**Product:** a driverless vehicle that drives under a loaded rack, lifts it and carries it in any direction.

**Who needs it and why**
- We are a specialist maker selling through dealers to plants with narrow aisles.
- Racks there are moved by hand trucks, and there is no room to turn one.
- Volume: 120 a year.

**Work**
- Payload 500 kg. Its centre may lie 150 mm off the middle and 400 mm above the support.
- Travels ahead, sideways and on the spot, at 1 m/s or more when loaded.
- Lifts the rack's feet at least 40 mm clear within 6 s, and holds them up without power.
- Works an 8-hour shift between charges, moving half the time.

**Must fit**
- Racks: flat underside 650 mm above the floor, 900 mm clear between legs.
- Charging dock: 48 V, two sprung shoes rising from the floor, 34 mm apart across the vehicle. Their midpoint is 165 mm ahead of the vehicle's middle and 30 mm to its right.

**Place**
- Dry factory floors, with steps and dips up to 8 mm and ramps up to 3°.

**Limits**
- At most 1,400 mm long and 850 mm wide.
- Empty mass 300 kg.

**Safety**
- Built for assessment to ISO 3691-4, among people on foot.
- Sees people on all sides. Contact at either end stops it.
- A stop button within reach at each end.
- Brakes from full speed within 1 m on the level, fully loaded.
- Does not overturn in an emergency stop in any direction, with the worst-placed load.

**Service**
- A dealer changes the battery or a drive unit with hand tools and a hoist.
- After a fault, one person can push it clear.

---

## What the rack and the floor ask

The parts add up to about 348 kg, so I size for 848 kg, or 8.32 kN.

- Rolling, at an assumed resistance of 0.02: 166 N. A 3° ramp adds 435 N, making 601 N.
- Lifting 500 kg and a 56 kg platform: 5.5 kN.
- Load 150 mm off centre: 4,905 N × 0.15 m = 736 N·m.

The lowered pads stand at 630 mm, 20 mm under the rack.

## Going sideways without turning the rack

| Layout | Result |
|---|---|
| Two fixed drive wheels | Cannot travel sideways |
| Four mecanum wheels | Sideways, an 8 mm step meets a roller of about 30 mm. Climbing it takes 1.9 times the wheel load, against 0.5 for a 150 mm wheel |
| Four steered drives | About 50 kg more than two drives and two castors |
| **Two steered drives on one diagonal, two castors on the other** | Chosen |

Each drive steers ±140°. With reversing, that covers every direction. The steering motor hangs in the sector that the wheel motor never sweeps.

## Four corners on an uneven floor

With rigid mountings, an 8 mm dip would leave a drive wheel hanging. With soft springs, an off-centre rack would roll the body. So each drive sits on a rocker that bears on a stiff polyurethane buffer, and two coil springs keep the wheel on the floor where that falls away.

The wheel is 290 mm from the pin, so 2° gives 10 mm of drop. Each spring gives 9.4 N/mm × 40.8 mm = 384 N. With the unit's own weight, that puts about 1.04 kN on the wheel, and 0.83 kN at full drop. The worst wheel load at rest is an estimated 3.7 kN. It puts at most 3.7 × 290/355 = 3.0 kN on a buffer rated at 8 kN.

## Motors against their work

| Axis | Needs | Has |
|---|---|---|
| Travel | 601 N up the ramp | 2 × 22.9 N·m / 0.075 m = 611 N rated, 1.8 kN peak |
| Steering | 0.6 × 3,700 N × 0.0125 m = 28 N·m standing still | 0.637 × 122.5 × 0.9 = 70 N·m |
| Lift | 5.5 kN | 9.4 kN, on a 25 kN jack |

The wheel motors are 400 W with 20:1 reducers inside the wheels. The reducer bearings take 675 kg and the tyres 550 kg. Steering uses 200 W, a 35:1 reducer and a 30:105 gear pair of module 2. The rated tooth load is 667 N over 18 mm of shared width, about 51 MPa in tempered 42CrMo4. A crossed roller ring carries each fork.

The wheel brakes give 1.0 N·m, which holds 533 N against 435 N on the ramp. Stronger ones would shorten the stop but could overturn an off-centre rack.

## Leads that follow the steering

Twisting the wheel motor's leads at 360°/m would need 390 mm of straight cable, and there are 117 mm between the underside of the fork's crown and the shoulder sheet. Instead the leads wind on a drum round the crown, turn back in a level loop and unroll along a tray under the rocker. The 105 mm between drum and wall gives the 8 mm lead a loop radius of 48 mm. I estimate 38 mm at its tightest, for cable bought to flex at 35 mm.

## One screw under an off-centre rack

Four corner jacks would add three units of 7.8 kg and a drive linking them. I use one central worm jack and four guide posts.

The Tr30×6 screw climbs 6/(π × 27) = 0.07, below the friction of greased bronze, so it should hold by itself. The motor brake backs it up. A rubber cushion lets the nut float, so the posts take the tilt. Shared evenly, that is 736/4/0.116 = 1.6 kN per bush, or 1.5 MPa. The 35 mm shafts still reach through both bushes at full lift.

The load arms are 38 mm square tube. If only the end pads carry an off-centre rack, one takes up to 1.91 kN, with the load's centre off towards that corner. At the fastener hole 312 mm inboard, 595 N·m / 3,750 mm³ = 159 MPa, against 235 MPa yield. Fatigue from repeated lifts, at this hole and at the welds to the bridge tubes, isn't shown and has to be worked out before release.

A frame with two rollers reaches out at each end, and also carries a guard bar.

## People around it

Two 270° scanners hang at opposite corners in the open waist. Rubber safety edges cover both ends low down. The arms and roller frames overhang these by about 70 mm, so at each end of the vehicle a guard bar stands another 51 mm out. It gives 40 mm and rocks on its rods, so a push at one end moves only the rod there, which has its own switch. Two short tubes under the roller arms carry it, as one tube right across would hide the touch screen at the rear. Working the screen over the bar is to be tried. The box closes on the deck without a guard, so the lift runs only while the scanners see clear floor all round, but for the rack's legs.

Down the ramp, stopping on the brakes alone takes about 2.2 m. If they bite only after 0.4 s, in which the vehicle gains speed, it takes 3.2 m. So the scanners' field reaches 3.5 m ahead at full speed. The delay and the rolling resistance are to be measured: at half the assumed resistance the stop takes about 4.7 m, and the field must then grow or the speed on ramps come down.

## Supply

A 51.2 V, 40 Ah battery feeds five servo drives through a fuse, an isolator and two contactors. The dock meets two copper plates 26 mm above the floor, which a third contactor keeps separate from the battery. Leads reach the deck through a conduit in the waist, and a loop takes up the lift's stroke.

## Made 120 times a year

That volume doesn't repay press tools or moulds.

| Pieces | Material | Process | What it asks |
|---|---|---|---|
| Frame, deck, platform | S235 tube and plate | Saw, laser, MIG weld | Jack and post seats machined after welding |
| Covers | DC01, 1.9 mm | Laser, fold, TIG seams | Straight bends, separate lids |
| Ring gears, pinions | 42CrMo4 | Turn, hob | Open tooth ends |
| Hubs; pins, rollers, guard rods | C45; the latter chromed | Turn | Round forms |
| Bell housing | Aluminium 6061 | Turn | Both pilots bored in one chucking |
| Lead trays | Aluminium 5052 | Laser, fold | Smooth lips for the leads |
| Load pads; nut cushion | NBR | Die cut; laser | Flat sheet |

Motors, reducers, jack, bearings, castors, scanners and controllers are bought.

## Building it and getting back in

Weld and coat the frame, pin in the bench-built rockers from below, then slide in the lead trays from the ends. Shim the buffers on a flat floor. Fit battery, electrics and covers, then the deck with its jack. The guide posts stay loose until the platform's shafts have centred them. The hood, strips and load pads go on last.

For service, the battery slides out behind the right side panel. A drive unit comes out downwards with the vehicle hoisted onto stands.

## Against the brief

| Target | Verdict |
|---|---|
| 500 kg, off centre | Sized for; to be tested |
| Any direction, 1 m/s | Met: 900°/s on a 150 mm wheel is 1.18 m/s |
| Feet 40 mm clear in 6 s | Met: about 50 mm, in about 5 s |
| Holds without power | To be tested |
| 8-hour shift | To be tested: about 130 W travel + 70 W controls = 1.6 kWh of 2.05 |
| Rack and dock | Met: 72 mm free each side; plates at 34 mm centres, midway 165 mm ahead and 30 mm to the right. The moved scanners will leave about 35 mm, so driving in between the legs is to be tested |
| 8 mm steps and dips | To be tested: 10 mm of wheel drop covers them in steady travel, but climbing under load is unproven. From a standstill with the worst-placed load it is **missed:** a 125 mm castor may carry about 3.7 kN and asks 0.56 × 3.7 = 2.1 kN at an 8 mm step, against 1.8 kN peak. Stronger drives, or the least speed that carries it over, must be worked out |
| 3° ramp | To be tested: less than 2% in hand at rated torque, on an assumed rolling resistance, and about 12 kg of added parts would use that up; pulling away uses overload |
| 1,400 × 850 mm | Met: 1,300 × 756. With the moved scanners it comes to about 1,300 × 830, and that width is to be checked once they are placed |
| 300 kg | **Missed:** about 348 kg, more with the changes below. Can floors and hoists take that? |
| ISO 3691-4, people seen all round | **Missed low down:** the scanners look out more than 300 mm above the floor, over a person lying there. They must move down to the outside of the lower body's corners, at about 830 mm overall width, and the safety edges must reach out past them. The rest is to be assessed and tested |
| Contact at either end stops it | To be tested: safety edges low down, and above them a guard bar 645 mm from the middle, where the arms and roller frames end at 594 mm. Pushed in by its 40 mm, it still stands 11 mm ahead of the roller frames, but its slanted ends then lie up to 23 mm behind the arms' outer corners, so its straight front must be widened to cover them; how hard these press is to be tested. From its creep of 0.2 m/s the loaded vehicle stops within the 40 mm only if the brakes bite within 0.1 s, which is to be tested too. With the ramp's 0.4 s, in which it coasts, it takes about 73 mm, and the creep must then be slower or the bar give more |
| Stop buttons | One at each end; each lies behind its guard bar, so the reach of both is to be tested |
| Braking within 1 m | To be tested: 0.82 m/s² gives 0.85 m, plus the way covered before the brakes bite. If that takes the 0.4 s reckoned with on the ramp, the stop is 1.2 m long, and full speed must come down to 1 m/s, which gives 0.9 m |
| No overturning | To be tested: I expect up to 3° of heel |
| Dealer service | Laid out for it; to be tried |
| Pushed clear | Only with battery power, working controls and wheel drives, and a pendant, whose enabling switch releases the brakes; otherwise **missed**. The pendant needs its own battery, wired past the drives to the brakes; how that path stays dead while driving has to be worked out. The push itself is 166 N loaded, plus the reducers' drag, which is to be measured |

Weak spots still to be cured: 

- In a sideways stop with the worst load, the far wheels lift for a moment, and one wheel may see 6.9 kN, above the 5.4 kN rating of tyres and castors and the 6.6 kN of the reducer bearings. Tyres, castors and reducer bearings must carry more than 6.9 kN. The brakes must bite gently enough to keep all wheels down; how gently, within the 1 m stop, has to be worked out. 
- Gentler brakes also lengthen the stop down the ramp, and the scanners' field of 3.5 m must then grow with it.

The model that follows doesn't have these changes yet. They all hold up its release, and so does the weight until you answer.

design.py (build123d, millimetres) builds the pieces and their assembly, and ends with product, the parts list, where each made piece names the folder of its shop programs. Its other words: bodies: what moves as one, the first standing still; joins: how the copies of a body hold; joints: a tree, each at 0 in the pose drawn; stops: copies that meet at the end of a range; couples: gears, screws, belts and cables; rolls: how it runs on the floor; springs: their two ends; cables: drawn only; order: each copy with the way it comes from, and how far; show: about six seconds of the product at work; along: threaded on before the wire is fixed; carries: the load of its use; yearly: how many are made in a year; spec: the ratings, loads, sizes and flows of such a product; drives: what moves each axis; tools: tool points with their payload; unit: two parts of one bought reducer or screw. Part 1 of 6:

FILE: design.py
"""Omnidirectional rack-lifting AGV. X runs forward, away from the touch screen, Y to the left, Z up from the floor."""

import math
from functools import cache
from typing import NamedTuple

from build123d import *


def ring(diameter, count, start=0):
    """Evenly spaced points on a circle."""
    return [polar(diameter / 2, start + 360 * k / count) for k in range(count)]


def polar(radius, angle):
    return (radius * math.cos(math.radians(angle)), radius * math.sin(math.radians(angle)))


def four(x, y):
    return [(x, y), (-x, y), (-x, -y), (x, -y)]


def shifted(spots, *origins):
    return [(ox + x, oy + y) for ox, oy in origins for x, y in spots]


def opposed(spots):
    """The points, and the same half a turn round the vehicle's axis."""
    return [*spots, *((-x, -y) for x, y in spots)]


# ---- Stock
SHIM, SKIN, SHEET, PLATE_5, PLATE_6, PLATE_10, PLATE_13, PLATE_16, PLATE_19 = 0.91, 1.9, 3.04, 4.76, 6.35, 9.53, 12.7, 15.88, 19.05
TUBE, WIDE_TUBE, TUBE_WALL, TUBE_CORNER = 38.1, 50.8, 3, 4.5
CLEAR = {3: 3.4, 4: 4.5, 5: 5.5, 6: 6.6, 8: 9, 10: 11, 12: 13.5}  # clearance holes
PITCH = {3: 0.5, 4: 0.7, 5: 0.8, 6: 1, 8: 1.25, 10: 1.5, 12: 1.75}
LEAD_IN = 0.5
PLATE_BREAK, EDGE_BREAK, FINE_BREAK = 0.5, 0.3, 0.2  # on the cut edges that a hand meets: milled on flat plates, brushed on the rest
RIB_BITE, PLUG_RIBS = 0.3, (-3, -6)  # the thin ribs of plastic plugs stand so far proud of a tube's bore, and bend over in it
SUNK_HEAD = 2.24  # ISO 10642, in diameters
RIVET_NUTS = {4: (6, 4.7, 8.7, 4.5), 5: (7, 5.6, 9.8, 5.5), 6: (9, 7.2, 11.2, 6.5)}  # hole, neck, length as set, thread
FOLD = 2 * SKIN  # outer radius of a fold in the skins

# ---- Lower body
END_X, SIDE_Y = 500, 375
SKIRT_Z, SHOULDER_Z = 35, 300
CORNER_CUT, CORNER_BEND, BEVEL = 52, 4, 8
SEAM_X, SEAM_GAP = 386, 1
SHOULDER_Y = 345
SKIN_HOLE = 5  # for the M4 screws in the waist, with room for the welded frame's scatter
SKIRT_FLANGE, SKIRT_FLANGE_LENGTH = 23, 460
SKIRT_SCREWS = [(x, SIDE_Y - 13) for x in (-200, 0, 200)]
GRIP_X, GRIP_Z, GRIP_SIZE, GRIP_SLOT = 242, 184, (50, 180), (11, 155)
GRIP_POCKET = (36, 10, 12)  # width, depth, flange; it keeps fingers from the steering gears
SCANNER, SCANNER_TURN = (436, -316), 45  # its blind quarter points into the vehicle, so each of the two sees along one end and one side
SCANNER_WELL = 62  # a notch from the seam, round about the scanner's tip
BUMPER_HEIGHT, BUMPER_RUBBER, BUMPER_WING = 60, 20, 32
BUMPER_SCREWS = [(y, SKIRT_Z + BUMPER_HEIGHT / 2) for y in (-185, 185)]
EDGE_LEAD_Z, LEAD_HOLE = SKIRT_Z + BUMPER_HEIGHT / 2, 10
SWITCH_PLATE, SWITCH_Z = (150, 56), 130
ISOLATOR_Y, PORT_Y, LAMP_Y = 30, -8, -45
BUTTON_HOLE, PORT_HOLE, LAMP_HOLE = 22.3, 16.2, 12.2  # IEC 60947-5-1 22 mm, M16 and M12 panel holes
KEY_NOTCH, ISOLATOR_SPINDLE = (3.2, 13), (8, 3, 16)  # IEC 60947-5-1 keyway: width, top; spindle: diameter, flat, tip
SMALL_HOLE = (197, 125)

# ---- Chassis frame
FLOOR_Z = SKIRT_Z + SKIN
FLOOR_TOP = FLOOR_Z + PLATE_6
FLOOR_Y, FLOOR_RIM = SIDE_Y - 4, 8
FRAME_TOP = SHOULDER_Z - SKIN
FRAME_Z = FRAME_TOP - TUBE
RAIL_Y, INNER_TUBE_X, OUTER_TUBE_X = 255, 200, 400
RAIL_LENGTH = 2 * OUTER_TUBE_X + WIDE_TUBE
CROSS_LENGTH = 2 * RAIL_Y - WIDE_TUBE
CABLE_HOLE, CABLE_HOLE_Y = 25, 168  # for the limit switches' leads
HANGER = (404, 8)
BULKHEAD_X, BULKHEAD_FOOT, BULKHEAD_HEAD = 110, 330, 275
BEAM_HEIGHT, BEAM_LENGTH = 52, 636
SILL_START, SILL_HEIGHT = 160, 36
LUG_X, LUG_WIDTH, LUG_END, HOIST_Y, PANEL_SCREW_Y = 280, 50, 364, 318, 355
RISER_D = 44.45
RISERS = four(INNER_TUBE_X, RAIL_Y)
SHOULDER_SCREWS = [*four(80, RAIL_Y), *four(290, RAIL_Y)]
COVER_SCREWS = [(OUTER_TUBE_X + 5, y) for y in (-190, 0, 190)]
COVER_SCREW, COVER_SLOT = (5, 7, 7, 2.5, 11, 2.7), 8  # DIN 923: thread, shoulder and head, each with its length
DRIVE_SWEEP, CASTOR_SWEEP = 180, 110

# ---- Rockers and castors
STEER_X, STEER_Y, CASTOR_Y, STEER_RANGE = 300, 190, 260, 140  # each wheel stands as far out as its swing allows
AXLE_PAD, BUFFER, BUFFER_STUD = (80, 40), (40, 15), (10, 12)
AXLE_TOP = FRAME_Z - SHEET - BUFFER[1] - SHIM  # shims are added or left out until each buffer just touches, on a flat floor
AXLE_Z = AXLE_TOP - PLATE_13
PIVOT_Y, PIVOT_Z, PIN_D, ROCKER_RANGE = -100, 200, 20, 2
AXLE_WIDTH, AXLE_WIDE_END, AXLE_TAIL, AXLE_NOSE = 160, 275, (60, PIVOT_Y - 65), (124, 354)
AXLE_WINDOW, AXLE_WINDOW_Y = (90, 140), 10
LIMIT_REACH, LIMIT_SCREW = 50, (10, 35)  # behind the pin
LIMIT_GAP = (LIMIT_REACH + LIMIT_SCREW[0] / 2) * math.sin(math.radians(ROCKER_RANGE))
COILS, COIL_D, COIL_WIRE, COIL_FREE, COIL_POCKET = [(side * 54, STEER_Y + 16) for side in (-1, 1)], 32, 3.5, 93, (33, 3)  # 9.4 N/mm, 385 N each as fitted
SPRING_PLATE = (OUTER_TUBE_X - INNER_TUBE_X - WIDE_TUBE, 48)
SPRING_PLATE_Y, SPRING_PLATE_Z = RAIL_Y - (WIDE_TUBE + SPRING_PLATE[1]) / 2, FRAME_TOP - TUBE_CORNER - PLATE_6
COIL_Z, COIL_TOP = AXLE_TOP - COIL_POCKET[1], SPRING_PLATE_Z + COIL_POCKET[1]
PIVOT_BUSH = (PIN_D, 23, 21.5, 30, 1.5)  # bore, outside, length, flange, flange thickness
PIVOT_SHIM = (PIN_D, 28, 1)  # DIN 988; thicker or thinner ones take up the weld's scatter
ROCKER_BLOCK, ROCKER_BLOCK_HOLES, ROCKER_BLOCK_THREAD = (50.8, 44.45), four(60, 15), 15
PIVOT_LUG_R, CLEVIS_WIDTH, SADDLE, SADDLE_Z = 28, 76, (242, 104), FRAME_Z - PLATE_10
SADDLE_Y = PIVOT_Y - 8
CLEVIS_X = AXLE_WIDTH / 2 + PIVOT_BUSH[4] + PIVOT_SHIM[2] + 0.2
PIN_LENGTH = 2 * (CLEVIS_X + PLATE_13)
KEEPER_REACH, PIN_THREAD = 25, 18
CASTOR_D, CASTOR_TREAD, CASTOR_HEIGHT, CASTOR_TRAIL, CASTOR_PLATE = 125, 50, 170, 35, (110, 140, 5)
CASTOR_HOLES, CASTOR_POST, CASTOR_POST_Z = four(40, 52.5), 76.2, CASTOR_HEIGHT + PLATE_13

# ---- Steering
GEAR_MODULE, RING_TEETH, PINION_TEETH, ENCODER_TEETH, BACKLASH = 2, 105, 30, 21, 0.1  # open, greased gears; the mesh is set by shifting the bracket
RING_Z, RING_WIDTH, RING_RECESS, RING_BORE, RING_SPIGOT = 194, 20, 8, 50, (70, 4)
SLEW_BORE, SLEW_D, SLEW_WIDTH, SLEW_TRACK, SLEW_SINK = 55, 120, 15, 85, 5.4
SLEW_INNER_HOLES, SLEW_OUTER_HOLES = ring(65, 8, 22.5), ring(105, 8, 22.5)
SLEW_Z = RING_Z + RING_WIDTH - RING_RECESS
HUB_D, HUB_BORE, HUB_SPIGOT = 76, 40, 50
HUB_HEIGHT = AXLE_Z - SLEW_Z - SLEW_WIDTH
CROWN_D, CROWN_HOLES, CROWN_DOWEL = 170, ring(144, 4), polar(72, 45)
CROWN_Z = RING_Z - PLATE_13
CROWN_PLAY = 0.5  # round the ring gear's spigot: room for the cut bore, and for the scatter of the dowel's two holes
STOP_RADIUS, STOP_ANGLE, STOP_PIN_D, DOWEL_SEAT = 90, 151, 8, 7.98
SWITCH_ANGLE = 143.5  # the stop pin's edge trips a switch at 141 degrees, and meets a hard stop at 146
LIMIT_SWITCHES = [polar(STOP_RADIUS, 90 + side * SWITCH_ANGLE) for side in (1, -1)]
HARD_STOPS = [polar(STOP_RADIUS, 90 + side * STOP_ANGLE) for side in (1, -1)]
PINION = polar(GEAR_MODULE * (RING_TEETH + PINION_TEETH) / 2, 90)
ENCODER_ANGLE = 90 + 14 * 360 / RING_TEETH
ENCODER = polar(GEAR_MODULE * (RING_TEETH + ENCODER_TEETH) / 2, ENCODER_ANGLE)
ENCODER_D, ENCODER_LENGTH, ENCODER_PILOT, ENCODER_SHAFT, ENCODER_HOLES = 38, 34, 20, 6, ring(30, 3, 90)
ENCODER_GEAR_Z, ENCODER_GEAR_WIDTH, ENCODER_GEAR_HUB = 196, 10, (20, 8)
BRACKET_Z, PINION_Z, PINION_WIDTH = 186, 196, 24  # the steering motor ends above the floor plate
PILLARS = [(side * 48, y) for side in (-1, 1) for y in (114, 156)]
PILLAR_LENGTH = AXLE_Z - BRACKET_Z - PLATE_6

# ---- Traction
WHEEL_D, TYRE_WIDTH, TYRE_BORE, WHEEL_RATIO = 150, 50, 120, 20
CHEEK_Y, CHEEK_WIDTH, CHEEK_R, GUSSET_X = -41, 120, 52, 42
WHEEL_REDUCER_D, WHEEL_REDUCER_FLANGE, WHEEL_FACE, WHEEL_PILOT = 70, (96, 12), 50, 28
CHEEK_HOLES, WHEEL_HOLES = ring(84, 6), ring(45, 6)
WEB_Z, WEB = WHEEL_FACE + CHEEK_Y, 10
WHEEL_LEADS, FORK_CLIP_Y, FRAME_CLIP_Z = (8, 6), -47, 243  # diameters of the power and the encoder lead, and where they are clipped
LEAD_LANES = (49, 39)  # on the bulkhead

# ---- The rolling loop in which a wheel motor's leads follow the steering, about the steering axis
PAIR_Z, PAIR_HEIGHT, PAIR_CORNER = 162, sum(WHEEL_LEADS), 100  # the encoder lead is laced on top of the power lead; their radius in the tray's corner
DRUM_BORE = CROWN_D + 0.5  # it slides over the crown's cut rim, and its screws draw its ends in
DRUM_R, DRUM_GAP, DRUM_Z, DRUM_START, DRUM_ARC = DRUM_BORE / 2 + SKIN, 3, 144, 180, 270
DRUM_HEIGHT, DRUM_SCREW_Z = RING_Z - DRUM_Z - 1, CROWN_Z + PLATE_13 / 2
DRUM_LIP = (6, 40, 14, 36)  # flat before its fold, angle, leg, height
DRUM_SCREWS, DRUM_TIES, DRUM_HOLE, DRUM_THREAD = (75, 195), (190, 250), 5, 10  # screws and ties in degrees
LEAD_TRAY_X, LEAD_TRAY_Y, LEAD_TRAY_TAIL, LEAD_TRAY_CUTS = (-90, 195), (-157, 176), -60, (20, 50)
LEAD_TRAY_HEIGHT, LEAD_TRAY_BEND, LEAD_TRAY_LIP, LEAD_TRAY_HOLE, LEAD_TRAY_TIES = 40, 4, 12, 7, (70, -80)
LEAD_TRAY_POSTS, LEAD_TRAY_DROP = [(side * 62, -115) for side in (-1, 1)], 80
LEAD_TRAY_Z = AXLE_Z - LEAD_TRAY_DROP - SHEET
TRAY_LEG_X, TRAY_LEG_Y, TRAY_LEG_WIDTH, TRAY_LEG_THREAD = AXLE_NOSE[0] / 2, 135, 20, 11
TIE_STRAP, TIE_HEAD, TIE_SLOT = (4.8, 1.3), (5.6, 8, 7.9), (6, 3.2)


class Servo(NamedTuple):
    flange: float
    pilot: float
    circle: float
    screw: int
    shaft: float
    shaft_length: float
    key: float
    stator: float
    brake: float
    encoder: float


class Reducer(NamedTuple):
    motor: Servo
    ratio: int
    length: float
    pilot: float
    circle: float
    shaft: float
    collar: float
    tip: float
    key: float


SERVO_FLANGE = 7
WHEEL_SERVO = Servo(60, 50, 70, 5, 14, 30, 5, 70, 28, 20)  # standard 60 mm servo face
STEER_SERVO = Servo(60, 50, 70, 5, 14, 30, 5, 50, 0, 20)
LIFT_SERVO = Servo(80, 70, 90, 6, 19, 35, 6, 85, 30, 20)  # standard 80 mm servo face
STEER_REDUCER = Reducer(STEER_SERVO, 35, 70, 40, 52, 14, PINION_Z - BRACKET_Z, 33.5, 5)
LIFT_REDUCER = Reducer(LIFT_SERVO, 3, 85, 60, 70, 20, 5, 40, 6)

# ---- Battery and power electrics
BATTERY, BATTERY_Y, BATTERY_SOCKET = (204, 370, 190), -330, (80, 30, 16)
BATTERY_BOLTS = [(x, 40) for x in (-70, 70)]
TRAY_WIDTH, TRAY_HEIGHT, RETAINER_SIZE = 212, 40, (180, 33, 55)
RETAINER_SCREWS = [(x, BATTERY_Y - 21) for x in (-70, 70)]
TRAY_SCREWS = [(x, BATTERY_Y + BATTERY[1] + 6) for x in (-60, 60)]
PANEL_AT, PANEL_SIZE, PANEL_TOP = (0, 210), (210, 300), FLOOR_TOP + PLATE_6
PANEL_SCREWS = [(x, y) for x in (-52, 52) for y in (70, 346)]
EAR, EAR_REACH = 3, 7  # mounting ears of the electrical units
DRIVE_SIZE, CONTACTOR_SIZE, FUSE_SIZE, BUSBAR_SIZE = (130, 36, 90), (44, 42, 58), (70, 26, 30), (100, 50, 30)
DRIVE_SOCKETS = [21 * (k - 2.5) for k in range(6)]  # supply, motor, encoder, inputs, 24 V with safe torque off, bus
DRIVES = [(x, 142) for x in (-78, -26, 26, 78)]
CONTACTORS, CHARGING_CONTACTOR, FUSE, BUSBAR = [(-82, 318), (-22, 318)], (-64, 252), (20, 300), (78, 288)
PRECHARGE, PRECHARGE_SIZE, PRECHARGE_SOCKETS = (12, 236), (44, 24, 36), (-14, 0, 14)
CHOPPER, CHOPPER_SIZE, CHOPPER_SOCKETS = (-165, 55), (150, 60, 40), (60,)
WAKE_FUSE = (-135, 181)
CHARGER, CHARGER_SIZE, CONTACT_SIZE = (165, -30), (96, 96), (70, 26)
CONTACTS, CONTACT_SCREWS, CHARGER_SCREWS, CHARGER_WINDOW = [(0, -17), (0, 17)], [(-24, 0), (24, 0)], four(38, 39), (74, 58)
CABLE_LUG = (11, 1.5, 22)  # from the stud to the barrel, palm thickness, height
CONTACT_SLEEVE, STUD_WASHER, CONTACT_WASHER = (12, 10), (5.1, 9.2, 1.2), (5.3, 10, 1)  # diameter, length; DIN 127 B, pressed flat; ISO 7089

# ---- Deck
DECK_Z, DECK_TOP, DECK_CUT = 335, 410, 43
BASE_Z = DECK_Z + SKIN
BASE_TOP = BASE_Z + PLATE_6
DECK_FLANGE = 22
DECK_SIDE_SCREWS = [(x, SIDE_Y - 13) for x in (-280, 0, 280)]
CAP_END_SCREWS, CAP_SIDE_SCREWS = [(END_X - 13, y) for y in (-190, 190)], [(406, y) for y in (13 - SIDE_Y, SIDE_Y - 13)]
RECESS_Z, RECESS_X, RECESS_HALF, RECESS_MOUTH = 350, 422, 85, 135
RECESS_RUN, RECESS_RISE = END_X - SKIN - RECESS_X, DECK_TOP - SKIN - RECESS_Z
RECESS_SLOPE = math.hypot(RECESS_RUN, RECESS_RISE)
SCREEN_SIZE, SCREEN_BODY, SCREEN_UP, SCREEN_HOLES = (84, 158, 5), (58, 134, 20), 51, four(36, 73)
STOP_Y, STOP_Z = 275, 375
AERIAL, AERIAL_STUD, REAR_AERIAL_Y = (70, 46, 4), (12, 10), 281
FRONT_AERIAL_Y = 200
SCANNER_D, SCANNER_TIP, SCANNER_EAR = 74, 54, 46
LIGHT_X, LIGHT_BOARD, LIGHT_SLOT, LIGHT_SCREWS = 420, (152, 24), (104, 14), [(-58, 0), (58, 0)]
BOARD_T, BOARD_STANDOFF, LIGHT_PLUG, DIFFUSER_T = 1.6, 10, (69, 0), 3

# ---- Lift and controls on the deck
STROKE, JACK_LEAD, JACK_RATIO = 80, 6, 6
RIB_X, RIB_LENGTH, RIB_HEIGHT, SHORT_RIBS_Y = 150, 660, 55, (-85, 120)
WORM_Y, WORM_HEIGHT, WORM_D, WORM_END = 45, 45, 16, 95
JACK_FOOT, JACK_HEIGHT, JACK_SCREW_D = 12, 97, 30
JACK_HOLES = [(x, y) for x in (-45, 45) for y in (-50, 85)]
NUT_Z, NUT_FLANGE, NUT_BODY, NUT_HOLES = 475, (80, 15), (50, 45), ring(63, 4, 45)
CUSHION, CUSHION_SPACER, HEAD_FLOAT, HEAD_BORE, SLEEVE_WASHER = (82, 6), 10.5, 1, 44, (6.4, 18, 1.6)  # the nut floats, so the spindle takes no bending
JACK_PAD, JACK_PADS, JACK_SEAT = (32, 165), [(side * 45, 17.5) for side in (-1, 1)], 14.5  # the pads are faced after welding
JACK_Z = BASE_TOP + JACK_SEAT
JACK_FACE, JACK_SPIGOT, JACK_FACE_HOLES, JACK_FACE_THREAD = 60, 28, ring(38, 4, 45), 12
COUPLING_X, COUPLING_D, COUPLING_LENGTH, COUPLING_HUB = 72, 40, 66, 25
BELL_LENGTH, BELL_WAIST, BELL_BORE, BELL_FLOOR, BELL_FLANGE, BELL_ROOM = 95, 58, 48, 6, (84, 10), 92
POST_X, POST_Y, POST_D, POST_WALL, POST_TOP = 290, 180, 50.8, 6.35, 574
POST_PAD, FOOT_THICKNESS, POST_RELIEF = 8, 8.5, 40  # pads and feet are faced after welding
FOOT_Z = BASE_TOP + POST_PAD
POST_Z = FOOT_Z + 2
BEARER_HEIGHT, CROSS_BEARER_LENGTH, LONG_BEARER_Y = 25.4, 460, 220  # a frame under the deck, from the posts to the risers
POSTS, POST_FOOT, POST_HOLES, POST_HOLE = four(POST_X, POST_Y), 84, four(31, 31), 7  # a post can shift 0.5 each way on its screws
SHAFT_D, GUIDE_BUSH_D, GUIDE_BUSH_LENGTH, GUIDE_BUSH_Z = 35, 39, 30, 428
LIFT_SWITCHES_Z, FLAG_Y, FLAG_Z, FLAG_WIDTH = (453, 520), -62, 450, 50  # the flag covers the lower switch before the bottom stop, and has wholly left the upper one before the top stop, also on a squeezed cushion
FLAG_SCREWS = [(x, FLAG_Y + 14) for x in (-16, 16)]
CONDUIT, CONDUIT_D, CONDUIT_Z, CONDUIT_LENGTH = (0, 175), 63.5, 298, 50
LOOP_Y, LOOP_D, CLIP_BAND, CLIP_TAB = 200, 6, 1.2, 8
CONTROLLER, CONTROLLER_SIZE = (-315, 0), (150, 110, 48)
MAIN_BOARD, MAIN_BOARD_SIZE, MAIN_BOARD_HOLES = (-205, 0), (120, 70), four(55, 30)
MAIN_BOARD_PLUGS = {
    **{plug: (x, 24) for plug, x in zip(("screen", "controller", "commands", "rear light", "relay"), range(-40, 41, 20))},
    **{plug: (x, -24) for plug, x in zip(("24 V in", "front light", "lamp", "charging", "radio"), range(-40, 41, 20))},
}
LIFT_DRIVE = (0, -170)
CONVERTER, CONVERTER_SIZE = (0, -270), (120, 70, 38)
RADIO, RADIO_SIZE = (75, 285), (70, 56, 28)
DIN_RAIL, DIN_RAIL_LENGTH, DIN_RAIL_HOLES = (-78, 285), 110, [(-45, 0), (45, 0)]
SPEAKER, SPEAKER_HOLES = (220, -70), four(31, 31)

# ---- Moving top
BOX_X, BOX_Y, BOX_Z, BOX_TOP = 385, 360, 412, 620
SLOT_Y, SLOT_TOP, HOOD_Y, RETURN_TOP = 265, 588, 319, 578
APRON_TOP, APRON_GAP = BOX_Z + STROKE + 15, 4  # aprons all round the deck stay inside the raised box, and keep hands from the jack and the electrics
APRON_HALF = (BOX_X - APRON_GAP - FOLD - 1, BOX_Y - APRON_GAP - SKIN)
APRON_NOTCH_Z = 486  # under the roller arms
WINDOW_Y, WINDOW_SIZE, EDGE_CUT_Y, EDGE_CUT_LENGTH = 172, (110, 55), 248, 180
HOOD_SCREWS_Y = (-268, -240, -90, 90, 240, 268)
ARM_TOP = BOX_TOP - SKIN
ARM_Z, ARM_Y, ARM_END = ARM_TOP - TUBE, BOX_Y - SKIN - TUBE / 2, 586
SPAN = 2 * ARM_Y - TUBE
BRIDGE_X, HEAD_PLATE = 86, (210, 130)
BOSS_D, BOSS_RECESS, BOSS_STOCK, SHAFT_SPIGOT, SHAFT_THREAD = 36, (25, 16), 2, 3, 28
SHAFT_LENGTH = 230
SHELF_WIDTH, SHELF_Y, SHELF_LIP = 150, (115, 335), (118, 18)
SLEEVE_LENGTH = ARM_Z - PLATE_13 - CUSHION[1] - NUT_Z - NUT_FLANGE[1]
STRIP_END, STRIP_Y, STRIP_WIDTH = 580, 290, 88
STRIP_SCREWS_X, PACKER_SCREW_X = (-320, -150, 150, 320), 558
LOAD_PAD, LOAD_PAD_CORNER, LOAD_PAD_Y, LOAD_PADS_X = (156, 82, 5), 3, 332, (-462, 0, 462)
BUTTONS, BUTTON_SIZE = four(350, 304), (26, 3)  # lower than the pads, which carry the rack
RACK_SENSOR_SIZE, SENSOR_BOX_SIZE, SENSOR_BOX_Y = (32, 20, 26), (64, 24, 16), LOOP_Y - WINDOW_Y
ARM_LEAD_X, ARM_LEAD_HOLE = 200, 8
ARM_SENSOR_X, ARM_SENSOR_Z, ARM_SENSOR_SIZE, ARM_SENSOR_HOLES = 505, 607, (36, 16, 12), [(-10, 0), (10, 0)]

# ---- Roller frames and guard
REACH_Y, REACH_Z, REACH_START, REACH_END, TIE_X = 296, 498, 337, 590, 481
REACH_TOP = REACH_Z + TUBE
UPRIGHT_X = REACH_START + TUBE / 2
FRAME_FOOT_AT, FRAME_FOOT, FRAME_FOOT_HOLES = 343, (76, 78), four(25, 30)
CORNER_GUSSET = 40
ROLLER_X, ROLLER_Z, ROLLER_D, ROLLER_LENGTH, ROLLER_BORE = 500, 577, 25.4, 152, 15.88
ROLLER_BUSH, ROLLER_SEAT, AXLE_BAR, AXLE_JOURNAL = (12, 18, 12, 24, 3), 10, 12.7, 15
AXLE_LENGTH = ROLLER_LENGTH + 2 * ROLLER_BUSH[4] + 1
ROLLER_BRACKET_WIDTH, ROLLER_BRACKET_FOOT, ROLLER_BRACKET_HOLES = 32, 48, (24, 38)
GUARD_X, GUARD_Z, GUARD_HEIGHT, GUARD_HALF, GUARD_WING = 645, 404, 68, 320, 45
GUARD_TRAVEL = 40  # loaded, it stops from its creep of 0.2 m/s in 36, if the brakes bite within 0.06 s
CARRIER_X, CARRIER_Y, CARRIER_LENGTH, CARRIER_Z = 540, 210, 200, REACH_Z - TUBE  # two short ones at each end, with the touch screen free between them
ROD_Y, ROD_D, ROD_COLLAR, GUARD_SWITCH_Y = 185, 16, 19.05, 135
BLOCK, BLOCK_AXIS, BLOCK_WING, BLOCK_HOLES = (44, 50, 38.5), 19, 32.5, four(17, 18)
ROD_THREAD, ROD_WASHER = 16, (17, 30, 3)
TENON_D, TENON_FLATS, TENON_LENGTH, TENON_SLOT = 12, 9, 9, (16, 9.5)  # the bar rocks on its rods, so a push at one end doesn't wring the ball bushes
TENON_WASHER = (6.4, 18, 1.6)  # ISO 7093
SPRING_SEAT = BLOCK[0] + ROD_WASHER[2]
ROD_RUN = SPRING_SEAT + GUARD_TRAVEL
ROD_Z, ROD_START = CARRIER_Z - BLOCK_AXIS, CARRIER_X - BLOCK[0] / 2
ROD_LENGTH = GUARD_X - ROD_START
SPRING_D, SPRING_WIRE, SPRING_LENGTH, SPRING_FREE = 26, 2, ROD_LENGTH - PLATE_6 - SPRING_SEAT, 108
GUARD_SWITCH_SIZE, GUARD_SWITCH_HOLES = (34, 20, 26), [(-10, 0), (10, 0)]


# ======== Features that many pieces share

LOW = (Align.CENTER, Align.CENTER, Align.MIN)
CUT = Mode.SUBTRACT
X, Y, Z = Vector(1, 0, 0), Vector(0, 1, 0), Vector(0, 0, 1)
ACROSS_X = Plane.YZ  # (y, z), normal +X
ACROSS_Y = Plane.XZ  # (x, z), normal -Y


def block(xs, ys, zs, mode=Mode.ADD):
    """A box between two values on each axis."""
    with Locations((min(xs), min(ys), min(zs))):
        Box(*(abs(b - a) for a, b in (xs, ys, zs)), align=Align.MIN, mode=mode)


def span(size, middle=0):
    return (middle - size / 2, middle + size / 2)


def rods(d, start, end, spots=((0, 0),), plane=Plane.XY, mode=Mode.ADD):
    """Cylinders square to a plane, between two heights above it."""
    with Locations(*(plane.location * Pos(x, y, min(start, end)) for x, y in spots)):
        Cylinder(d / 2, abs(end - start), align=LOW, mode=mode)


def holes(d, spots, start=-1, end=30, plane=Plane.XY):
    rods(d, start, end, spots, plane, CUT)


def slab(size, radius, start, end, spots=((0, 0),), plane=Plane.XY, mode=Mode.ADD):
    """Rectangles with round corners, extruded between two heights."""
    with BuildSketch(plane.offset(start)) as outline:
        with Locations(*spots):
            RectangleRounded(size[0], size[1], radius)
    extrude(outline.sketch, end - start, dir=plane.z_dir, mode=mode)


def prism(corners, start, end, plane=Plane.XY, radius=0, mode=Mode.ADD):
    """A polygon, extruded between two heights."""
    with BuildSketch(plane.offset(start)) as outline:
        Polygon(*corners, align=None)
        if radius:
            fillet(outline.vertices(), radius)
    extrude(outline.sketch, end - start, dir=plane.z_dir, mode=mode)


def turned(corners, mode=Mode.ADD):
    """A half section (radius, z), revolved about Z. A third number chamfers that corner."""
    with BuildSketch(Plane.XZ) as section:
        Polygon(*(corner[:2] for corner in corners), align=None)
        for radius, z, *edge in corners:
            if edge:
                chamfer(section.vertices().sort_by_distance((radius, z, 0))[0], edge[0])
    revolve(section.sketch, Axis.Z, mode=mode)


def hexagon(across_flats, start, end, mode=Mode.ADD):
    with BuildSketch(Plane.XY.offset(start)) as outline:
        RegularPolygon(across_flats / 2, 6, major_radius=False)
    extrude(outline.sketch, end - start, mode=mode)


def folded(path, thickness, start, end, plane=Plane.XY, radius=None):
    """A folded sheet whose one face follows the path; the metal lies to its left. The inner radius is one thickness unless given."""
    radius = radius or thickness
    points = [Vector(*p) for p in path]
    ways = [(b - a).normalized() for a, b in zip(points, points[1:])]
    lefts = [Z.cross(way) for way in (ways[0], *ways, ways[-1])]
    others = [p + (a + b) * (thickness / (1 + a.dot(b))) for p, a, b in zip(points, lefts, lefts[1:])]
    with BuildSketch(plane.offset(start)) as section:
        Polygon(*points, *reversed(others), align=None)
        for point, other, before, after in zip(points[1:], others[1:], ways, ways[1:]):
            outer, inner = (point, other) if before.cross(after).Z > 0 else (other, point)
            fillet(section.vertices().sort_by_distance(outer)[0], radius + thickness)
            fillet(section.vertices().sort_by_distance(inner)[0], radius)
    extrude(section.sketch, end - start, dir=plane.z_dir)


def flange(origin, outward, toward, width, angle, leg, radius=SKIN):
    """A flange on the edge of a skin. origin: the middle of the edge, on the face that it folds toward. leg: its flat length, or its outline (out, along)."""
    edge = Plane(origin, x_dir=outward, z_dir=toward)
    with BuildSketch(Plane(edge.origin - edge.z_dir * SKIN / 2, x_dir=edge.y_dir, z_dir=edge.x_dir)) as section:
        Rectangle(width, SKIN)
    axis = Axis(edge.origin + edge.z_dir * radius, -edge.y_dir)
    revolve(section.sketch, axis, angle)
    out, up = (way.rotate(Axis((0, 0, 0), axis.direction), angle) for way in (edge.x_dir, edge.z_dir))
    outline = leg if isinstance(leg, list) else [(0, -width / 2), (leg, -width / 2), (leg, width / 2), (0, width / 2)]
    prism(outline, -SKIN, 0, Plane(axis.position - up * radius, x_dir=out, z_dir=up))


def foot_tab(x, y, inward, width, reach):
    """A tab folded in from the lower edge of a wall, between two reliefs. (x, y) lies on the wall's inner face."""
    relief = Plane((x, y, 0), x_dir=Z.cross(inward), z_dir=inward)
    prism([(u, v * relief.y_dir.Z) for u, v in four(width / 2 + SKIN, FOLD)], -2 * SKIN, SKIN, relief, mode=CUT)
    flange((x, y, FOLD), -Z, inward, width, 90, reach - FOLD)


def cut_edges(piece):
    """The square edges that the laser leaves on both faces of a sheet, without the short ones and those of screw holes."""
    normals = {}
    for face in piece.faces():
        for edge in face.edges().filter_by(lambda edge: edge.length > (40 if edge.is_closed else 10)):
            normals.setdefault(edge, []).append(face.normal_at(edge @ 0.5))
    return ShapeList(edge for edge, (a, *others) in normals.items() if any(abs(a.dot(b)) < 0.1 for b in others))


def break_edges(edges, size):
    """The chamfer runs on round the bends and round corners. A size of 0 leaves the piece as it is cut."""
    if size:
        chamfer(edges, size)


def tube(width, height, length):
    """Rectangular tube along X, about its own middle."""
    slab((width, height), TUBE_CORNER, *span(length), plane=ACROSS_X)
    slab((width - 2 * TUBE_WALL, height - 2 * TUBE_WALL), TUBE_CORNER - TUBE_WALL, *span(length), plane=ACROSS_X, mode=CUT)


def countersinks(spots, top, bore, head, depth=PLATE_19, plane=Plane.XY):
    with Locations(*(plane.location * Pos(x, y, top) for x, y in spots)):
        CounterSinkHole(bore / 2, head / 2, depth, 90)


def rivet_nut_holes(d, spots, plane=Plane.XY):
    """In one wall of a tube, with a chamfer for the nut's head."""
    countersinks(spots, TUBE / 2, RIVET_NUTS[d][0], RIVET_NUTS[d][0] + 2 * LEAD_IN, 2 * TUBE_WALL, plane)


def sleeve(outer, inner, length, edge=LEAD_IN):
    turned([(inner / 2, 0, edge), (outer / 2, 0, edge), (outer / 2, length, edge), (inner / 2, length, edge)])


def cut_teeth(teeth, start, end):
    """Involute gaps of 20 degrees in a blank; a tooth points along +X."""
    pitch_r = GEAR_MODULE * teeth / 2
    base_r, root_r, past_r = pitch_r * math.cos(math.radians(20)), pitch_r - 1.25 * GEAR_MODULE, pitch_r + 1.1 * GEAR_MODULE

    def involute(radius):
        pressure = math.acos(min(base_r / radius, 1))
        return math.tan(pressure) - pressure

    def flank(radius, side):
        half_gap = (math.pi * GEAR_MODULE / 4 + BACKLASH / 2) / pitch_r + involute(radius) - involute(pitch_r)
        return polar(radius, side * math.degrees(half_gap))

    low_r = max(base_r, root_r + 0.2 * GEAR_MODULE)
    floor = [(root_r, side * (flank(low_r, 1)[1] - 0.15 * GEAR_MODULE)) for side in (1, -1)]
    with BuildPart() as gap:
        with BuildSketch(Plane.XY.offset(start)):
            with BuildLine():
                for side in (1, -1):
                    ThreePointArc(flank(low_r, side), flank(pitch_r, side), flank(past_r, side))
                Polyline(flank(low_r, 1), *floor, flank(low_r, -1))
                Line(flank(past_r, 1), flank(past_r, -1))
            make_face()
        extrude(amount=end - start, dir=Z)
    with PolarLocations(0, teeth, 180 / teeth):
        add(gap.part, mode=CUT)


def tip_radius(teeth):
    return GEAR_MODULE * (teeth + 2) / 2


def keyway_top(shaft, key):
    """From the axis to the floor of a hub's keyway, DIN 6885."""
    return shaft / 2 + {5: 2.3, 6: 2.8}[key]


def end_outline(cut):
    """The outer face of an end cover in plan, from seam to seam."""
    seam = SEAM_X + SEAM_GAP
    return [(seam, -SIDE_Y), (END_X - cut, -SIDE_Y), (END_X, cut - SIDE_Y), (END_X, SIDE_Y - cut), (END_X - cut, SIDE_Y), (seam, SIDE_Y)]


def key_notch(x, y, start, end, plane=Plane.XY):
    """The keyway at the top of a panel hole."""
    prism(shifted(four(KEY_NOTCH[0] / 2, KEY_NOTCH[1] / 2), (x, y + KEY_NOTCH[1] / 2)), start, end, plane, mode=CUT)


def clip_axis(d):
    """How far a cable lies off the face under its clip."""
    return d / 2 + CLIP_BAND


def clip_reach(d):
    """From a cable to its clip's screw."""
    return d / 2 + CLIP_TAB


def tie_slots(spots, start, end, plane):
    """A slot below and a slot above a wheel motor's pair of leads, whose underside passes each spot."""
    slab(TIE_SLOT, 0.5, start, end, shifted([(0, -TIE_SLOT[1] / 2), (0, PAIR_HEIGHT + TIE_SLOT[1] / 2)], *spots), plane, CUT)


def facing(angle):
    """An upright plane through the Z axis, whose normal points this way."""
    return ACROSS_X.rotated((0, 0, angle))


def octagon(x, y, cut):
    return [(x, y - cut), (x - cut, y), (cut - x, y), (-x, y - cut), (-x, cut - y), (cut - x, -y), (x - cut, -y), (x, cut - y)]


def ears(size, spots, upright=False):
    """Where the screws of electrical units fall; upright ones lie along Y."""
    reach = size[0] / 2 + EAR_REACH
    return shifted([(0, -reach), (0, reach)] if upright else [(-reach, 0), (reach, 0)], *spots)


PANEL_UNIT_SCREWS = [
    *ears(DRIVE_SIZE, DRIVES, True), *ears(CONTACTOR_SIZE, CONTACTORS, True), *ears(CONTACTOR_SIZE, [CHARGING_CONTACTOR]),
    *ears(PRECHARGE_SIZE, [PRECHARGE]), *ears(FUSE_SIZE, [FUSE], True), *ears(BUSBAR_SIZE, [BUSBAR], True),
]
FLOOR_UNIT_SCREWS = [*ears(CHOPPER_SIZE, [CHOPPER], True), *ears(FUSE_SIZE, [WAKE_FUSE], True)]
FORK_LEADS_X = (-10, 10)
FORK_CLIP_SCREWS = [(x + math.copysign(clip_reach(d), x), FORK_CLIP_Y) for x, d in zip(FORK_LEADS_X, WHEEL_LEADS)]
FRAME_CLIP_SCREWS = [(y + side * clip_reach(d), FRAME_CLIP_Z) for y, side, d in zip(LEAD_LANES, (1, -1), WHEEL_LEADS)]
DECK_UNIT_SCREWS = [*ears(CONTROLLER_SIZE, [CONTROLLER], True), *ears(DRIVE_SIZE, [LIFT_DRIVE]), *ears(CONVERTER_SIZE, [CONVERTER]), *ears(RADIO_SIZE, [RADIO]), *shifted(SPEAKER_HOLES, SPEAKER), *opposed(shifted(ring(2 * SCANNER_EAR, 2, SCANNER_TURN), SCANNER))]
LIGHT_STANDOFFS = opposed([(LIGHT_X, y) for y, _ in LIGHT_SCREWS])
MAIN_BOARD_STANDOFFS = shifted([(y, x) for x, y in MAIN_BOARD_HOLES], MAIN_BOARD)
FRAME_FOOT_SCREWS = opposed(shifted(FRAME_FOOT_HOLES, (FRAME_FOOT_AT, -REACH_Y), (FRAME_FOOT_AT, REACH_Y)))
BRACKET_SCREWS_X = [ROLLER_X + side * (AXLE_LENGTH / 2 + PLATE_5 - reach) for side in (-1, 1) for reach in ROLLER_BRACKET_HOLES]


# ======== Chassis frame: one MIG weldment


def make_rail():
    with BuildPart() as rail:
        tube(WIDE_TUBE, TUBE, RAIL_LENGTH)
        rivet_nut_holes(4, [(x, 0) for x, y in SHOULDER_SCREWS if y > 0])
    return rail.part


def make_inner_cross_tube():
    with BuildPart() as cross:
        tube(WIDE_TUBE, TUBE, CROSS_LENGTH)
        holes(CABLE_HOLE, [(CABLE_HOLE_Y, 0)], -WIDE_TUBE, WIDE_TUBE, ACROSS_Y)
    return cross.part


def make_outer_cross_tube():
    with BuildPart() as cross:
        tube(WIDE_TUBE, TUBE, CROSS_LENGTH)
        holes(COVER_SCREW[0], [(y, OUTER_TUBE_X - x) for x, y in COVER_SCREWS], 0, TUBE)
    return cross.part


def make_hanger():
    with BuildPart() as hanger:
        tube(TUBE, TUBE, FRAME_Z - FLOOR_TOP)
        holes(6, [(0, 0)], 0, TUBE)  # vent
    return hanger.part


def make_floor_plate(edge=PLATE_BREAK):
    with BuildPart() as floor:
        with BuildSketch():
            Polygon(*octagon(END_X - SKIN, FLOOR_Y, CORNER_CUT), align=None)
            with BuildSketch(mode=Mode.PRIVATE) as well:  # a rocker and a castor go in from below, and their wheels swing here
                with Locations((STEER_X, STEER_Y)):
                    Circle(DRIVE_SWEEP)
                Rectangle(2 * END_X, 2 * SHOULDER_Y, mode=Mode.INTERSECT)
                with Locations((STEER_X, -CASTOR_Y)):
                    Circle(CASTOR_SWEEP)
                with Locations((STEER_X, 0)):
                    Rectangle(AXLE_WIDTH + 10, 2 * CASTOR_Y)
                with Locations((STEER_X, SIDE_Y)):
                    Rectangle(AXLE_NOSE[0] + 28, 100)
                Rectangle(2 * END_X, 2 * (FLOOR_Y - FLOOR_RIM), mode=Mode.INTERSECT)
                fillet(well.vertices(), 4)
            with PolarLocations(0, 2):
                add(well.sketch, mode=CUT)
            with Locations(CHARGER):
                RectangleRounded(*CHARGER_WINDOW, 6, mode=CUT)
            with Locations((0, BATTERY_Y + BATTERY[1] / 2), PANEL_AT):
                RectangleRounded(130, 230, 20, mode=CUT)
        extrude(amount=PLATE_6)
        holes(5, [*opposed(SKIRT_SCREWS), *PANEL_SCREWS, *RETAINER_SCREWS, *shifted(CHARGER_SCREWS, CHARGER)])
        holes(6, TRAY_SCREWS)
        holes(4, FLOOR_UNIT_SCREWS)
        rim = floor.faces().sort_by(Axis.Z)[-1].outer_wire().edges()  # stays square, as beams and sills are welded flush with it
        break_edges(cut_edges(floor) - rim, edge)
        mouths = floor.faces().sort_by(Axis.Z)[0].edges().filter_by(lambda mouth: mouth.is_closed)  # of the tapped holes, underneath
        break_edges(mouths, min(edge, EDGE_BREAK))
    return floor.part


def make_bulkhead():
    height = FRAME_Z - FLOOR_TOP
    with BuildPart() as bulkhead:
        prism([(-BULKHEAD_FOOT, 0), (BULKHEAD_FOOT, 0), (BULKHEAD_FOOT, 30), (BULKHEAD_HEAD, height), (-BULKHEAD_HEAD, height), (-BULKHEAD_FOOT, 30)], 0, PLATE_5)
        slab((200, 150), 20, -1, 30, [(side * 125, 108) for side in (-1, 1)], mode=CUT)  # cable windows
        holes(4, shifted(FRAME_CLIP_SCREWS, (0, -FLOOR_TOP)))
    return bulkhead.part


def make_bumper_beam():
    with BuildPart() as beam:
        block(span(BEAM_LENGTH), (0, BEAM_HEIGHT), (0, PLATE_6))
        holes(6, [(y, z - FLOOR_TOP) for y, z in BUMPER_SCREWS])
        holes(LEAD_HOLE, [(0, EDGE_LEAD_Z - FLOOR_TOP)])
    return beam.part


def make_corner_sill():
    """It stands on the floor's rim beside a drive module's well, and leads a bump on that corner into the side of the floor."""
    x, gap = END_X - SKIN, PLATE_5 / 2
    with BuildPart() as sill:
        folded([(x - gap, FLOOR_Y - CORNER_CUT + gap), (x - CORNER_CUT, FLOOR_Y), (SILL_START, FLOOR_Y)], PLATE_5, 0, SILL_HEIGHT)
    return sill.part


def make_hoist_lug():
    root = RAIL_Y + WIDE_TUBE / 2
    with BuildPart() as lug:
        block(span(LUG_WIDTH), (0, LUG_END - root), (0, PLATE_13))
        fillet(lug.edges().filter_by(Axis.Z).group_by(Axis.Y)[-1], 8)
        holes(12, [(0, HOIST_Y - root)])  # for an M12 eye bolt while the deck is off; the whole vehicle hangs on eye bolts in place of the deck's screws
        holes(4, [(0, PANEL_SCREW_Y - root)])
    return lug.part


def make_axle_pad():
    """It spreads a buffer's load over the rail's wall."""
    with BuildPart() as pad:
        slab(AXLE_PAD, 5, 0, SHEET)
    return pad.part


def make_spring_plate():
    """Its underside is uppermost."""
    with BuildPart() as plate:
        slab(SPRING_PLATE, 8, 0, PLATE_6)
        holes(COIL_POCKET[0], [(x, SPRING_PLATE_Y - y) for x, y in COILS], PLATE_6 - COIL_POCKET[1])
    return plate.part


def make_castor_post():
    with BuildPart() as post:
        tube(WIDE_TUBE, CASTOR_POST, FRAME_Z - CASTOR_POST_Z)
    return post.part


def make_castor_seat():
    with BuildPart() as plate:
        slab(CASTOR_PLATE, 10, 0, PLATE_13)
        holes(10, CASTOR_HOLES)
        holes(30, [(0, 0)])  # vent
    return plate.part


def make_saddle():
    """It spans two cross tubes, so that the clevis lugs don't prise at their thin walls."""
    with BuildPart() as saddle:
        slab(SADDLE, 6, 0, PLATE_10)
    return saddle.part


def make_clevis_lug():
    half, height = CLEVIS_WIDTH / 2, SADDLE_Z - PIVOT_Z
    with BuildPart() as lug:
        prism([(-half, height), (-half, -12), (-20, -PIVOT_LUG_R), (20, -PIVOT_LUG_R), (half, -12), (half, height)], 0, PLATE_13)
        holes(PIN_D, [(0, 0)])
        holes(8, [(KEEPER_REACH, 0)])
    return lug.part

def make_riser():
    height = BASE_Z - FRAME_TOP
    with BuildPart() as riser:
        turned([(6, 0), (RISER_D / 2, 0, 3), (RISER_D / 2, height, 1), (6, height)])
    return riser.part


# ======== Rockers and castors, two of each

BUFFER_AT, LIMIT_AT = (0, RAIL_Y), (0, PIVOT_Y - LIMIT_REACH)


def make_axle_plate():
    half, nose, end = AXLE_WIDTH / 2, AXLE_NOSE[0] / 2, AXLE_NOSE[1]
    side = [(AXLE_TAIL[0] / 2, AXLE_TAIL[1]), (half, PIVOT_Y - 30), (half, AXLE_WIDE_END), (nose, AXLE_WIDE_END + 20), (nose, end)]
    steer = (0, STEER_Y)
    with BuildPart() as plate:
        prism([*side, *((-x, y) for x, y in reversed(side))], 0, PLATE_13, radius=8)
        slab(AXLE_WINDOW, 20, 0, PLATE_13, [(0, AXLE_WINDOW_Y)], mode=CUT)
        holes(HUB_SPIGOT, [steer])
        holes(CLEAR[5], shifted(SLEW_INNER_HOLES, steer))
        holes(8, shifted(LIMIT_SWITCHES, steer))
        holes(DOWEL_SEAT, shifted(HARD_STOPS, steer))
        holes(6, shifted([*PILLARS, *LEAD_TRAY_POSTS], steer))
        holes(6, [(STEER_Y + TRAY_LEG_Y, PLATE_13 / 2)], nose - TRAY_LEG_THREAD, nose, ACROSS_X)
        holes(10, [BUFFER_AT, LIMIT_AT])
        holes(COIL_POCKET[0], COILS, PLATE_13 - COIL_POCKET[1])
        countersinks(shifted(ROCKER_BLOCK_HOLES, (0, PIVOT_Y)), PLATE_13, CLEAR[10], 10 * SUNK_HEAD)
    return plate.part


def make_rocker_block():
    """About the pin's axis. One bore holds both bushes, so they are in line."""
    width, height, top = *ROCKER_BLOCK, AXLE_Z - PIVOT_Z
    with BuildPart() as rocker:
        block(span(AXLE_WIDTH), span(width), (top - height, top))
        holes(PIVOT_BUSH[1], [(0, 0)], *span(AXLE_WIDTH), ACROSS_X)
        for plane in (ACROSS_X, ACROSS_X.reverse()):
            countersinks([(0, 0)], AXLE_WIDTH / 2, PIVOT_BUSH[1], PIVOT_BUSH[1] + 2 * PIVOT_BUSH[4], plane=plane)
        holes(10, ROCKER_BLOCK_HOLES, top - ROCKER_BLOCK_THREAD, top)
    return rocker.part


def make_rocker_stop():
    radius, height = BUFFER[0] / 2, BUFFER[1]
    with BuildPart() as buffer:
        turned([(0, 0), (radius, 0), (radius, height, 2), (0, height)])
        rods(BUFFER_STUD[0], -BUFFER_STUD[1], 0)
    return buffer.part


def make_buffer_shim():
    with BuildPart() as shim:
        rods(BUFFER[0], 0, SHIM)
        holes(CLEAR[BUFFER_STUD[0]], [(0, 0)])
    return shim.part


def make_rocker_spring():
    """Drawn as the room that its seven coils fill"""
    with BuildPart() as spring:
        rods(COIL_D, 0, COIL_TOP - COIL_Z)
        holes(COIL_D - 2 * COIL_WIRE, [(0, 0)], 0, COIL_TOP - COIL_Z)
    return spring.part


def make_rocker_pin():
    radius = PIN_D / 2 - 0.02
    with BuildPart() as pin:
        turned([(0, 0), (radius, 0, 1), (radius, PIN_LENGTH, LEAD_IN), (0, PIN_LENGTH)])
        holes(8, [(0, 0)], PIN_LENGTH - PIN_THREAD, PIN_LENGTH)
    return pin.part


def link(reach, width, thickness):
    with BuildSketch() as outline:
        with Locations((reach / 2, 0)):
            SlotCenterToCenter(reach, width)
    extrude(outline.sketch, thickness)


def make_pin_keeper():
    with BuildPart() as keeper:
        link(KEEPER_REACH, 28, PLATE_5)
        holes(CLEAR[8], [(0, 0), (KEEPER_REACH, 0)])
    return keeper.part


@cache
def make_flanged_bush(bore, outer, length, flange_d, flange_t):
    rim = outer / 2 + 0.02  # 0.04 tight in its seat
    with BuildPart() as bush:
        turned([(bore / 2, flange_t - length, 0.4), (rim, flange_t - length, 0.4), (rim, 0), (flange_d / 2, 0), (flange_d / 2, flange_t), (bore / 2, flange_t, 0.4)])
    return bush.part


@cache
def make_rubber_foot(d, height):
    with BuildPart() as foot:
        turned([(0, 0), (0, -height), (d / 2, -height, 1.6), (d / 2, 0)])
    return foot.part


def make_castor_plate():
    with BuildPart() as plate:
        slab(CASTOR_PLATE, 10, -CASTOR_PLATE[2], 0)
        holes(CLEAR[10], CASTOR_HOLES, -10, 1)
        turned([(0, -5), (0, -28), (11, -28), (11, -25.1), (8, -25.1), (8, -12), (42, -12), (36, -5)])  # upper race and king pin
    return plate.part


def make_castor_fork():
    axle = (-CASTOR_TRAIL, CASTOR_D / 2 - CASTOR_HEIGHT)
    with BuildPart() as fork:
        with BuildSketch(ACROSS_Y):
            Polygon((42, -20), (-42, -20), (axle[0] - 18, axle[1] - 16), (axle[0] + 16, axle[1] - 16), align=None)
        extrude(amount=35, both=True)
        block(span(200), span(60), (-25, -200), CUT)
        rods(86, -20, -12.1)  # lower race
        holes(16.1, [(0, 0)], -30, 0)
        rods(12, -41, 41, [axle], ACROSS_Y)
    return fork.part


def make_castor_wheel():
    half, radius = CASTOR_TREAD / 2, CASTOR_D / 2
    with BuildPart() as wheel:
        turned([(6.05, -29.8), (16, -29.8), (20, -8), (radius - 22, -8), (radius - 18, -half), (radius, -half, 4), (radius, half, 4), (radius - 18, half), (radius - 22, 8), (20, 8), (16, 29.8), (6.05, 29.8)])
    return wheel.part


# ======== Steered drive module, two alike


def make_steering_hub():
    low, high = SLEW_BORE / 2 - 0.01, HUB_SPIGOT / 2 - 0.015
    with BuildPart() as hub:
        turned([(HUB_BORE / 2, -6, 2), (low, -6, LEAD_IN), (low, 0), (HUB_D / 2, 0), (HUB_D / 2, HUB_HEIGHT), (high, HUB_HEIGHT), (high, HUB_HEIGHT + PLATE_13, LEAD_IN), (HUB_BORE / 2, HUB_HEIGHT + PLATE_13, 2)])
        holes(CLEAR[5], SLEW_INNER_HOLES)
    return hub.part


def make_slewing_ring(outer):
    side = 1 if outer else -1
    gap, vee, middle = SLEW_TRACK / 2 + side * 0.25, side * 4.2, SLEW_WIDTH / 2
    rim = (SLEW_D if outer else SLEW_BORE) / 2
    with BuildPart() as race:
        turned([(gap, 0), (rim, 0, 0.75), (rim, SLEW_WIDTH, 0.75), (gap, SLEW_WIDTH), (gap, middle + 4.2), (gap + vee, middle), (gap, middle - 4.2)])
        if outer:
            holes(CLEAR[5], SLEW_OUTER_HOLES)
            holes(9.5, SLEW_OUTER_HOLES, SLEW_WIDTH - SLEW_SINK)
        else:
            holes(5, SLEW_INNER_HOLES)
    return race.part


def make_ring_gear():
    seat, tip, spigot = RING_WIDTH - RING_RECESS, tip_radius(RING_TEETH), (RING_SPIGOT[0] - CROWN_PLAY) / 2
    with BuildPart() as gear:
        turned([(RING_BORE / 2, -RING_SPIGOT[1], 2), (spigot, -RING_SPIGOT[1], LEAD_IN), (spigot, 0), (tip, 0), (tip, RING_WIDTH), (SLEW_D / 2, RING_WIDTH, LEAD_IN), (SLEW_D / 2, seat), (46, seat), (46, seat - 2), (RING_BORE / 2, seat - 2, 2)])
        holes(5, SLEW_OUTER_HOLES)
        holes(8, CROWN_HOLES)
        holes(DOWEL_SEAT, [CROWN_DOWEL, polar(STOP_RADIUS, 90)])
        cut_teeth(RING_TEETH, 0, RING_WIDTH)
    return gear.part


def make_pinion():
    shaft, key = STEER_REDUCER.shaft, STEER_REDUCER.key
    with BuildPart() as pinion:
        turned([(shaft / 2, 0, LEAD_IN), (tip_radius(PINION_TEETH), 0), (tip_radius(PINION_TEETH), PINION_WIDTH), (shaft / 2, PINION_WIDTH, LEAD_IN)])
        block((0, keyway_top(shaft, key)), span(key), (0, PINION_WIDTH), CUT)
        cut_teeth(PINION_TEETH, 0, PINION_WIDTH)
    return pinion.part


ENCODER_SET_SCREW_Z = ENCODER_GEAR_WIDTH + ENCODER_GEAR_HUB[1] / 2


def make_encoder_gear():
    tip, hub, top = tip_radius(ENCODER_TEETH), ENCODER_GEAR_HUB[0] / 2, ENCODER_GEAR_WIDTH + ENCODER_GEAR_HUB[1]
    with BuildPart() as gear:
        turned([(ENCODER_SHAFT / 2, 0), (tip, 0), (tip, ENCODER_GEAR_WIDTH), (hub, ENCODER_GEAR_WIDTH), (hub, top, LEAD_IN), (ENCODER_SHAFT / 2, top)])
        holes(4, [(0, ENCODER_SET_SCREW_Z)], 0, hub, ACROSS_X)
        cut_teeth(ENCODER_TEETH, 0, ENCODER_GEAR_WIDTH)
    return gear.part


def make_fork_crown():
    with BuildPart() as crown:
        rods(CROWN_D, 0, PLATE_13)
        holes(RING_SPIGOT[0], [(0, 0)])
        holes(CLEAR[8], CROWN_HOLES)
        holes(STOP_PIN_D, [CROWN_DOWEL])
        holes(4, FORK_CLIP_SCREWS)
        for angle in DRUM_SCREWS:
            holes(4, [(0, DRUM_SCREW_Z - CROWN_Z)], CROWN_D / 2 - DRUM_THREAD, DRUM_R, facing(angle))
    return crown.part


def make_fork_cheek():
    top = CROWN_Z - WHEEL_D / 2
    with BuildPart() as cheek:
        with BuildSketch():
            Circle(CHEEK_R)
            Polygon((CHEEK_R, 0), (CHEEK_WIDTH / 2, top), (-CHEEK_WIDTH / 2, top), (-CHEEK_R, 0), align=None)
            with Locations((0, top)):
                RectangleRounded(44, 64, 10, mode=CUT)  # the motor's cables pass here
        extrude(amount=PLATE_13)
        holes(WHEEL_REDUCER_D, [(0, 0)])
        holes(6, CHEEK_HOLES)
    return cheek.part


def make_fork_gusset():
    with BuildPart() as gusset:
        prism([(8, 0), (28, 0), (28, 8), (6, 62), (0, 62), (0, 8)], 0, PLATE_6)
    return gusset.part
